**Kick-off: white 0.2 ml PCR strip tubes**

Laboratories that run real-time PCR buy our clear cap strips but get their tubes elsewhere. We want our own white strip of eight 0.2 ml tubes, used once and thrown away. Plan for 5,000,000 strips a year, at no more than 4 euro cents each, bagged.

**It must fit**
- Cycler block: wells at 9.0 mm pitch both ways, 5.6 mm across at the face, 17° included, 10 mm deep. Strips stand in neighbouring rows. The frame leaves 85 mm along a row.
- Heated lid: reaches mouths 10 to 12.5 mm above the block face.
- Racks: straight holes of 6.5 to 7.0 mm.
- Our caps: hollow plugs 5.5 mm across, up to 3 mm long, with a flange that stops on the mouth.

**It must do**
- Hold 0.2 ml below a fitted cap. Usual reactions are 10 to 50 µl, and the wall may delay their heating by 1 s at most.
- Send fluorescence up through the cap and keep it out of neighbouring tubes.
- Close at under 30 N a cap and survive a 40 N thumb.
- Lose under 5% of its liquid in a run, at 1 bar above ambient.
- Work from -20 to 105 °C, after one optional autoclave run, open and empty, at 121 °C for 20 minutes.
- Stand 4,000 g in a rotor that supports every tube.
- Come out of the block by its ends, with up to 5 N of sticking in all.
- Cut with scissors into shorter rows, and show which end is tube 1.

The lid presses with up to 300 N in total. We would like users to be able to run one strip alone.

Nothing that touches the sample may disturb the reaction.

We have clean-room moulding, blow moulding, pad printing, automatic assembly, film sealing and packing, with outside toolmakers, compounders, rubber moulders, die cutters and sterilising firms.

---

**Where the tube sits**

The block settles the lower half of the tube. I give it a 17° cone, 6.0 mm across at a shoulder 10.8 mm above the tip. The cone reaches the well's 5.6 mm mouth 0.4 / (2 × tan 8.5°) = 1.34 mm below the shoulder, so it seats with 9.46 mm of tube in a 10 mm well. The tip hangs about 0.5 mm clear, and the cone, not the tip, takes the load and the heat.

The height follows from the lid. A tube just tall enough for 0.2 ml under a 3 mm plug would be about 17 mm high, with its mouth only 7.5 mm above the block, where the lid can't press. At 20.7 mm the mouth stands 11.2 mm up. There is then about 0.29 ml below the plug, and the first 100 µl lies below the block face, which covers the usual reactions.

The cone wall is a trade between heat and force. Polypropylene spreads heat at about 0.1 mm²/s, so a wall of 0.25 mm delays it by roughly 0.25² / 0.1 = 0.6 s. A wall of 0.4 mm would take 1.6 s and miss the target. The section at the well's mouth is 4.25 mm², so a 40 N thumb puts 40 / 4.25 = 9.4 MPa on it, well under polypropylene's yield of about 30 MPa at room temperature. The lid is harder. With 300 N on one strip each tube carries 37.5 N, or 8.8 MPa, and I won't hold that on polypropylene at 105 °C. Halving it with wall thickness needs about 0.5 mm and a delay of 2.5 s. I keep 0.25 mm and ask for two strips under a lid set that hard.

Pressure matters less. One bar in the top of the cone gives 0.1 × 2.64 / 0.25 = 1.1 MPa of hoop stress. At 4,000 g a tube holding 0.2 ml peaks near 2.7 MPa even before the rotor helps.

**Closing eight caps by thumb**

The barrel is squeezed between the rack and the cap. It is 6.4 mm across under the rim, to enter a 6.5 mm hole, and the bore has to pass a 5.5 mm plug. That leaves walls of 0.33 to 0.39 mm.

A plain drafted bore that grips the plug is the simplest seal. It would rub over up to 3 mm of plug, and the force would rise several times over. A separate gasket would seal gently, but it means 40 million more pieces a year and another material near the sample, which the price won't carry. I put a rounded ring in the bore instead, 5.38 mm across at its crest, 1.2 mm below the lip. It overlaps the plug by 0.12 mm on diameter, or 2.2%, shared between plug and mouth, over a band about 0.6 mm wide. Below it the bore opens to 5.6 mm and still clears the plug's end at 3 mm, though only by 0.05 mm on diameter. I estimate 16 N of friction for each cap, still to be tested. One bar pushes the cap up with 0.1 × 22.7 mm² = 2.3 N, so friction holds it.

A 15° lead-in opens to about 6.0 mm and centres the plug. The crest lies within the height of the 0.8 mm rim, which stiffens the mouth there. A lip standing 0.5 mm above the rim gives the cap's flange a flat stop about 0.3 mm wide.

**Holding eight cones in a row**

Loose tubes in a clipped frame would let each cone find its well, but they are nine pieces to assemble. One moulding serves the price better, if its joints can flex. A solid deck between the rims would be 8 mm wide at each gap, stiff in bending and hard to cut. I use three bridges in each gap: a 1.4 mm tie in the middle and a 0.8 mm bow on each side, 3.0 mm of width in all. The bows sit about 3.2 mm off the centre line, where they keep the row straight in plan and resist twist, while the strip still bends up and down. The rims are 8.0 mm across and 1.0 mm apart, both within the strip and to the next row, so scissors have a gap to follow.

Finger-length tabs, 10 mm past the rims, would make the strip 91 mm long. Mine reach 2.3 mm past the rim, are 5.4 mm wide, and bring the length to 75.6 mm. Half of the 5 N pull at a tab's edge gives 2.5 × 2.6 / 0.576 mm³ = 11 MPa beside the lip. The links couldn't lift eight stuck cones at once: the middle gap would see (2.5 × 37.8 − 0.625 × 72) / 0.32 mm³ = 155 MPa. They have to bow, so that the end cones let go first and the rest follow. Yet a straight pull on the last two still gives 0.625 × 33.3 / 0.32 mm³ = 65 MPa, past yield, unless they tilt loose sooner.

A pit 1.4 mm across and 0.3 mm deep in one tab marks tube 1. It comes from the mould, where a printed mark would be another operation.

**Filling thin cones**

Polystyrene softens near 100 °C and fails the autoclave. Polycarbonate survives it, but is stiffer against the plug and flows less readily through 0.25 mm. I choose medical polypropylene, with a few per cent of titanium dioxide dosed at the press. A white coating would be a second operation on every strip. The pigment reflects light upwards, at the cost of hiding the liquid level from the side.

At this volume the strip is injection moulded. Four impressions on a 12 s cycle need about 4,200 press hours a year. Each impression has a hot-runner drop at every tip, so each tube fills evenly around its core pin. A gate in the web would fill the tube from one side and trap air at the tip. The gate's stub stands 0.1 mm proud of the round tip, where it hangs clear of the well. A dimple would hide the stub, but with 0.55 mm of floor above it and 0.81 mm around its edge the heat would take 0.55² / 0.1 = 3.0 s and 0.81² / 0.1 = 6.6 s, and about half of a 10 µl reaction would lie there. So the tip is plain and the floor keeps the cone's 0.25 mm.

The mould parts at the top of the web, without slides. The cone and barrel draw from one-piece wells, so no seam runs down the seating face. The barrel has 1.3° of draft, the bore 1°, the web and its windows 2°, and the lip 10°. The sealing ring is an undercut: it stretches 4% to ride off the pin, over an edge rounded to 0.5 mm. A stripper plate pushes on the lips and web.

The rims fill last, through the thin cones, so they are packed poorly. The ring stands 0.11 mm proud of the bore to leave room for sink.

Resin, masterbatch, bags and cartons are bought. The order is mould, break the gates, strip off the pins, inspect, leak-test samples and bag. Nothing is joined, and the user fits the caps after filling.

**Against the memo**

- **Block, neighbouring rows and frame:** met, at 9.0 mm pitch, 8.0 mm wide and 75.6 mm long in an 85 mm frame.
- **Lid reach:** met, 11.2 mm, within 10 to 12.5 mm.
- **Racks:** met on nominal sizes, but with only 0.05 mm a side in a 6.5 mm hole, where the round under the rim rests on the hole's edge. Pitch errors along the row can use that up, and must be summed for rack and block before release. Holes under 6.4 mm will wedge the barrel.
- **Volume:** met, 0.29 ml below the plug.
- **Heating delay:** met by estimate where the cone touches the well, 0.6 s against 1 s. The round floor is as thin, but hangs clear and holds about 4 of 10 µl, so its delay isn't shown. The gate's stub makes the floor 0.35 mm thick, for 0.35² / 0.1 = 1.2 s, but on under 2% of the area that 10 µl wets, which hardly changes the whole. How the floor fills and parts from the gate, and how it heats across the air gap under the tip, are to be tested. A 0.2 ml fill stands partly above the block and will lag.
- **One strip alone under 300 N:** missed. It needs two, at 4.4 MPa, still to be tested hot. May we ask your users to add an empty, capped strip to a lone one, the two equally far either side of the lid's middle so that they share its load, at the price of that strip and its caps?
- **40 N thumb:** met for a centred push, 9.4 MPa at the well's mouth. A push on the edge of the mouth also bends the tube, adding 40 × 3.3 / 5.4 mm³ = 24 MPa, too much in all, and is to be tested. Unless the links share it, we must ask you to keep capping to racks, where the rim bears.
- **Closing force, liquid loss and pressure seal:** to be tested. Sink at the ring is the main risk.
- **Light up through the cap and between tubes:** to be tested.
- **Temperature range and autoclave:** the material suits the heat, but turns brittle below about 0 °C; handling at -20 °C and seal size after the autoclave are to be tested. Cracks would call for a tougher grade.
- **4,000 g:** met by calculation, 2.7 MPa even before the rotor supports every tube.
- **Lifting out:** tabs met at 11 MPa; the peeling of the links is to be tested, and they must be thickened unless tilting frees the last cones.
- **Scissors and tube 1 mark:** both provided. The mark is white on white, so its legibility is to be tested.
- **Reaction purity:** to be tested. Only the pigmented polypropylene and the cap stay in touch with the sample.
- **4 cents:** not costed; resin, press time and bagging must be priced before release. One piece, one material, a moulded seal and mark, and no slides serve it.

I won't release the strip until its thin floor is tried with 10 µl, its links lift stuck cones and you have answered on the empty strip: without one, a lone strip may give way under the hot lid.

design.py (build123d, millimetres) builds the pieces and their assembly, and ends with product, the parts list, where each made piece names the folder of its shop programs. Its other words: bodies: what moves as one, the first standing still; order: each copy with the way it comes from, and how far; yearly: how many are made in a year; spec: the ratings, loads, sizes and flows of such a product.

FILE: design.py
from math import acos, atan, cos, degrees, radians, sin, tan

from build123d import *


# Row: mates with "pitch 9" (cycler block, rack, eight-channel pipette)
TUBES = 8
PITCH = 9.0
HEIGHT = 20.7

# Outside of a tube: "tube 0.2", its cone bears in the well of a cycler block
SHOULDER_D = 6.0
CONE_H = 10.8  # keeps the tip 0.5 off the floor of a well 5.6 across and 10 deep
CONE_ANGLE = 17  # included
SHOULDER_ROUND = 8.0
BARREL_D = 6.4  # under the rim: hangs free in rack holes from 6.5
NECK_ROUND = 0.3
GATE_D = 0.6  # the gate's stub, under the round tip
GATE_STUB = 0.1

# Inside of a tube: a ring in the bore seals on the plug of a cap strip, sold apart
PLUG_D = 5.5
RING_D = PLUG_D - 0.12  # only the ring's crest squeezes the plug
RING_R = 0.8
RING_BLEND = 0.5  # the ring rides over this edge of the core pin
BORE_D = PLUG_D + 0.1  # under the ring: clears the plug and takes a cap's bead
BORE_DRAFT = 1
LEAD_IN = 1.2  # from the lip down to the ring's crest
LEAD_ANGLE = 15
CONE_WALL = 0.25  # and the round floor's
BORE_ROUND = 3.0  # blends bore and cone
LIP_D = 7.4  # the cap's flange stops on this ring
LIP_H = 0.5
LIP_DRAFT = 10
LIP_ROUND = 0.2

# Web: rims, two bows and a tie in each gap, and the end tabs
WEB_T = 0.8
WEB_DRAFT = 2  # from its top, outside and in the windows
RIM_D = 8.0
BOW_R = 3.6
BOW_W = 0.8
TIE_W = 1.4
TAB_W = 5.4
TAB_REACH = 6.3  # from the end tube's axis
TAB_ROUND = 0.6
CORNER_ROUND = 0.4
EDGE_ROUND = 0.2
MARK_D = 1.4  # a pit in the top of one tab tells tube 1 from tube 8
MARK_DEPTH = 0.3
MARK_DRAFT = 15

SPAN = (TUBES - 1) * PITCH
LENGTH = SPAN + 2 * TAB_REACH
RIM_END = (SPAN + RIM_D) / 2
TAB_MIDDLE = (RIM_END + LENGTH / 2) / 2
WEB_TOP = HEIGHT - LIP_H
WEB_UNDER = WEB_TOP - WEB_T
SEAL_Z = HEIGHT - LEAD_IN
FLOOR_Z = GATE_STUB + CONE_WALL
HALF_CONE = radians(CONE_ANGLE / 2)

FOOT_R = RIM_D / 2 - (WEB_T - EDGE_ROUND) * tan(radians(WEB_DRAFT))
LEAN = atan((FOOT_R - SHOULDER_D / 2) / (WEB_UNDER + EDGE_ROUND - CONE_H))
LIFT = (FOOT_R - EDGE_ROUND) * cos(LEAN) - (WEB_UNDER + EDGE_ROUND) * sin(LEAN) + EDGE_ROUND
LYING = Location((0, 0, LIFT), (degrees(LEAN) - 90, 0, 0))


def corners(sketch, height):
    """The corners of a half section at this height, off the axis."""
    return [v for v in sketch.vertices() if v.X > 0.01 and abs(v.Y - height) < 0.01]


def tube_outside():
    """One tube, solid: round tip with the gate's stub, cone, barrel and lip."""
    apex_z = CONE_H - SHOULDER_D / 2 / tan(HALF_CONE)
    tip_r = (GATE_STUB - apex_z) * sin(HALF_CONE) / (1 - sin(HALF_CONE))  # tangent to the cone
    lip_r = LIP_D / 2 - LIP_H * tan(radians(LIP_DRAFT))
    with BuildPart() as outside:
        with BuildSketch(Plane.XZ) as half:
            with BuildLine():
                tip = CenterArc((0, GATE_STUB + tip_r), tip_r, -90, 90 - CONE_ANGLE / 2)
                Polyline(tip @ 1, (SHOULDER_D / 2, CONE_H), (BARREL_D / 2, WEB_UNDER),
                         (LIP_D / 2, WEB_UNDER), (LIP_D / 2, WEB_TOP), (lip_r, HEIGHT),
                         (0, HEIGHT), tip @ 0)
            make_face()
            fillet(corners(half, CONE_H), SHOULDER_ROUND)
            fillet(min(corners(half, WEB_UNDER), key=lambda v: v.X), NECK_ROUND)
        revolve(axis=Axis.Z)
        with BuildSketch(Plane.XY):
            Circle(GATE_D / 2)
        extrude(amount=2 * GATE_STUB)  # runs into the tip
    return outside.part


def tube_inside():
    """The room in one tube: round floor, cone, bore, sealing ring and lead-in."""
    slope, taper = tan(HALF_CONE), tan(radians(BORE_DRAFT))
    ramp = acos(1 - (BORE_D - RING_D) / 2 / RING_R)  # of the ring's underside
    bore_z = SEAL_Z - RING_R * sin(ramp)  # ring meets bore
    apex_z = CONE_H - SHOULDER_D / 2 / slope + CONE_WALL / sin(HALF_CONE)
    knee_z = (BORE_D / 2 - bore_z * taper + apex_z * slope) / (slope - taper)  # bore meets cone
    floor_r = (FLOOR_Z - apex_z) * sin(HALF_CONE) / (1 - sin(HALF_CONE))  # tangent to the cone
    with BuildPart() as inside:
        with BuildSketch(Plane.XZ) as half:
            with BuildLine():
                floor = CenterArc((0, FLOOR_Z + floor_r), floor_r, -90, 90 - CONE_ANGLE / 2)
                ring = CenterArc((RING_D / 2 + RING_R, SEAL_Z), RING_R,
                                 180 - LEAD_ANGLE, LEAD_ANGLE + degrees(ramp))
                lead = PolarLine(ring @ 0, HEIGHT - (ring @ 0).Y, 90 - LEAD_ANGLE,
                                 length_mode=LengthMode.VERTICAL)
                Polyline(floor @ 1, ((knee_z - apex_z) * slope, knee_z), ring @ 1)
                Polyline(lead @ 1, (0, HEIGHT), floor @ 0)
            make_face()
            fillet(corners(half, knee_z), BORE_ROUND)
            fillet(corners(half, bore_z), RING_BLEND)
        revolve(axis=Axis.Z)
    return inside.part


def strip_outside():
    """The web and the eight tubes, before they are hollowed."""
    with BuildPart() as outside:
        with BuildSketch(Plane.XY.offset(WEB_TOP)) as web:
            with GridLocations(PITCH, 0, TUBES - 1, 1):  # bows and ties
                Circle(BOW_R)
                Circle(BOW_R - BOW_W, mode=Mode.SUBTRACT)
                Rectangle(PITCH - BARREL_D, TIE_W)
            with GridLocations(PITCH, 0, TUBES, 1):  # rims
                Circle(RIM_D / 2)
            with GridLocations(SPAN + TAB_REACH, 0, 2, 1):  # tabs
                Rectangle(TAB_REACH, TAB_W)
            fillet([v for v in web.vertices() if abs(v.X) < RIM_END], CORNER_ROUND)
            fillet([v for v in web.vertices() if abs(v.X) > RIM_END], TAB_ROUND)
        extrude(amount=-WEB_T)
        draft(outside.faces().sort_by(Axis.Z)[1:-1], Plane.XY.offset(WEB_TOP), -WEB_DRAFT)
        fillet(outside.edges().group_by(Axis.Z)[0], EDGE_ROUND)
        with GridLocations(PITCH, 0, TUBES, 1):
            add(tube_outside())
    return outside.part


def tab_mark():
    """The pit beside tube 1."""
    with BuildPart() as mark:
        with BuildSketch(Plane.XY.offset(WEB_TOP).reverse()):
            with Locations((-TAB_MIDDLE, 0)):
                Circle(MARK_D / 2)
        extrude(amount=MARK_DEPTH, taper=MARK_DRAFT)
    return mark.part


def make_tube_strip():
    with BuildPart() as strip:
        add(strip_outside())
        with GridLocations(PITCH, 0, TUBES, 1):
            add(tube_inside(), mode=Mode.SUBTRACT)
        fillet(strip.edges().group_by(Axis.Z)[-1], LIP_ROUND)
        add(tab_mark(), mode=Mode.SUBTRACT)
    return strip.part


def lying(x, y, z):
    return [round(v, 2) for v in (LYING * Pos(x, y, z)).position]


if __name__ == "__main__":
    assembly = Compound(children=[
        LYING * make_tube_strip(),  # Tube strip-1
    ])

STRIP = "Tube strip-1"
TAB = lying(TAB_MIDDLE, 0, WEB_TOP)
MOUTH = lying(-SPAN / 2, 0, HEIGHT)
CAPS = f"PCR 8-cap strip, plug {PLUG_D}"
DOWN_TUBE = [0, -cos(LEAN), -sin(LEAN)]
WEIGHT = 0.01  # N
DRAG = 16  # N, of one plug in its ring
THUMB = 40  # N, as a cap lands on its lip

product = {
    "name": "White 0.2 ml PCR strip of eight tubes",
    "yearly": 5000000,
    "pieces": {"Tube strip": {"folder": "tube_strip", "material": "PP medical", "finish": "white plastic"}},
    "bodies": {"strip": [STRIP]},
    "order": [{"put": [STRIP]}],
    "spec": {
        "mates": [[STRIP, "tube 0.2"], [STRIP, "pitch 9"]],
        "wetted": [STRIP],
        "meets": ["water", "ethanol", "autoclave"],
        "range_c": [-20, 121],  # works to 105; 121 is one autoclave run, empty and open
        "rcf": 4000,  # with every tube supported
        "bar": 1,  # capped, under the cycler's lid
        "loads": [
            {"in": STRIP, "bar": 1},
            {"on": STRIP, "newtons": THUMB, "way": DOWN_TUBE, "at": MOUTH},  # capping, in a rack
        ],
        "grams": 1.0,
        "size": [LENGTH, HEIGHT, RIM_D],
        "acts": [
            {"act": "lift", "grip": STRIP, "at": TAB, "by": ["weight"],
             "curve": [[0, 0], [1, WEIGHT], [50, WEIGHT]], "source": "worked"},
            {"act": "tube into hole of a rack or rotor", "mate": "tube 0.2 hole", "grip": STRIP, "at": TAB,
             "hold": "rack", "by": ["weight"],
             "curve": [[0, -WEIGHT], [11.8, -WEIGHT], [12, 0]], "source": "worked"},
            # The hand grips the pipette or the cap; grip names the strip that they act on
            {"act": "fill by pipette", "mate": "tip 200", "grip": STRIP, "at": MOUTH,
             "hold": STRIP, "by": ["pipette tip touching the cone"],
             "curve": [[0, 0], [18, 0], [19, 0.3]], "source": "estimated"},
            {"act": "strip cap close", "mate": CAPS, "grip": STRIP, "at": MOUTH,
             "hold": STRIP, "by": ["plug rubbing in the sealing ring"],
             "curve": [[0, 0], [0.9, 0], [1.2, 15], [1.5, 11], [2, DRAG], [2.7, DRAG], [2.8, THUMB]],
             "source": "estimated"},
            # Both ends are pressed in, and both tabs lifted, together; one tab is named
            {"act": "tube into hole of the cycler block", "mate": "tube 0.2 hole", "grip": STRIP, "at": TAB,
             "hold": "cycler block", "by": ["cones wedging in the wells"],
             "curve": [[0, -WEIGHT], [11.8, -WEIGHT], [12, 2]], "source": "estimated"},
            {"act": "tube from hole", "mate": "tube 0.2 hole", "grip": STRIP, "at": TAB,
             "hold": "cycler block", "by": ["cones sticking in the wells"],
             "curve": [[0, 0], [0.2, 2], [0.5, WEIGHT], [12, WEIGHT]], "source": "estimated"},
            # The caps are peeled by their own tab, with less force than this straight pull on one
            {"act": "strip cap open", "mate": CAPS, "grip": STRIP, "at": MOUTH,
             "hold": STRIP, "by": ["plug rubbing in the sealing ring"],
             "curve": [[0, 0], [0.2, DRAG], [0.8, DRAG], [1.6, 9], [1.9, 0], [2.8, 0]], "source": "estimated"},
        ],
    },
}
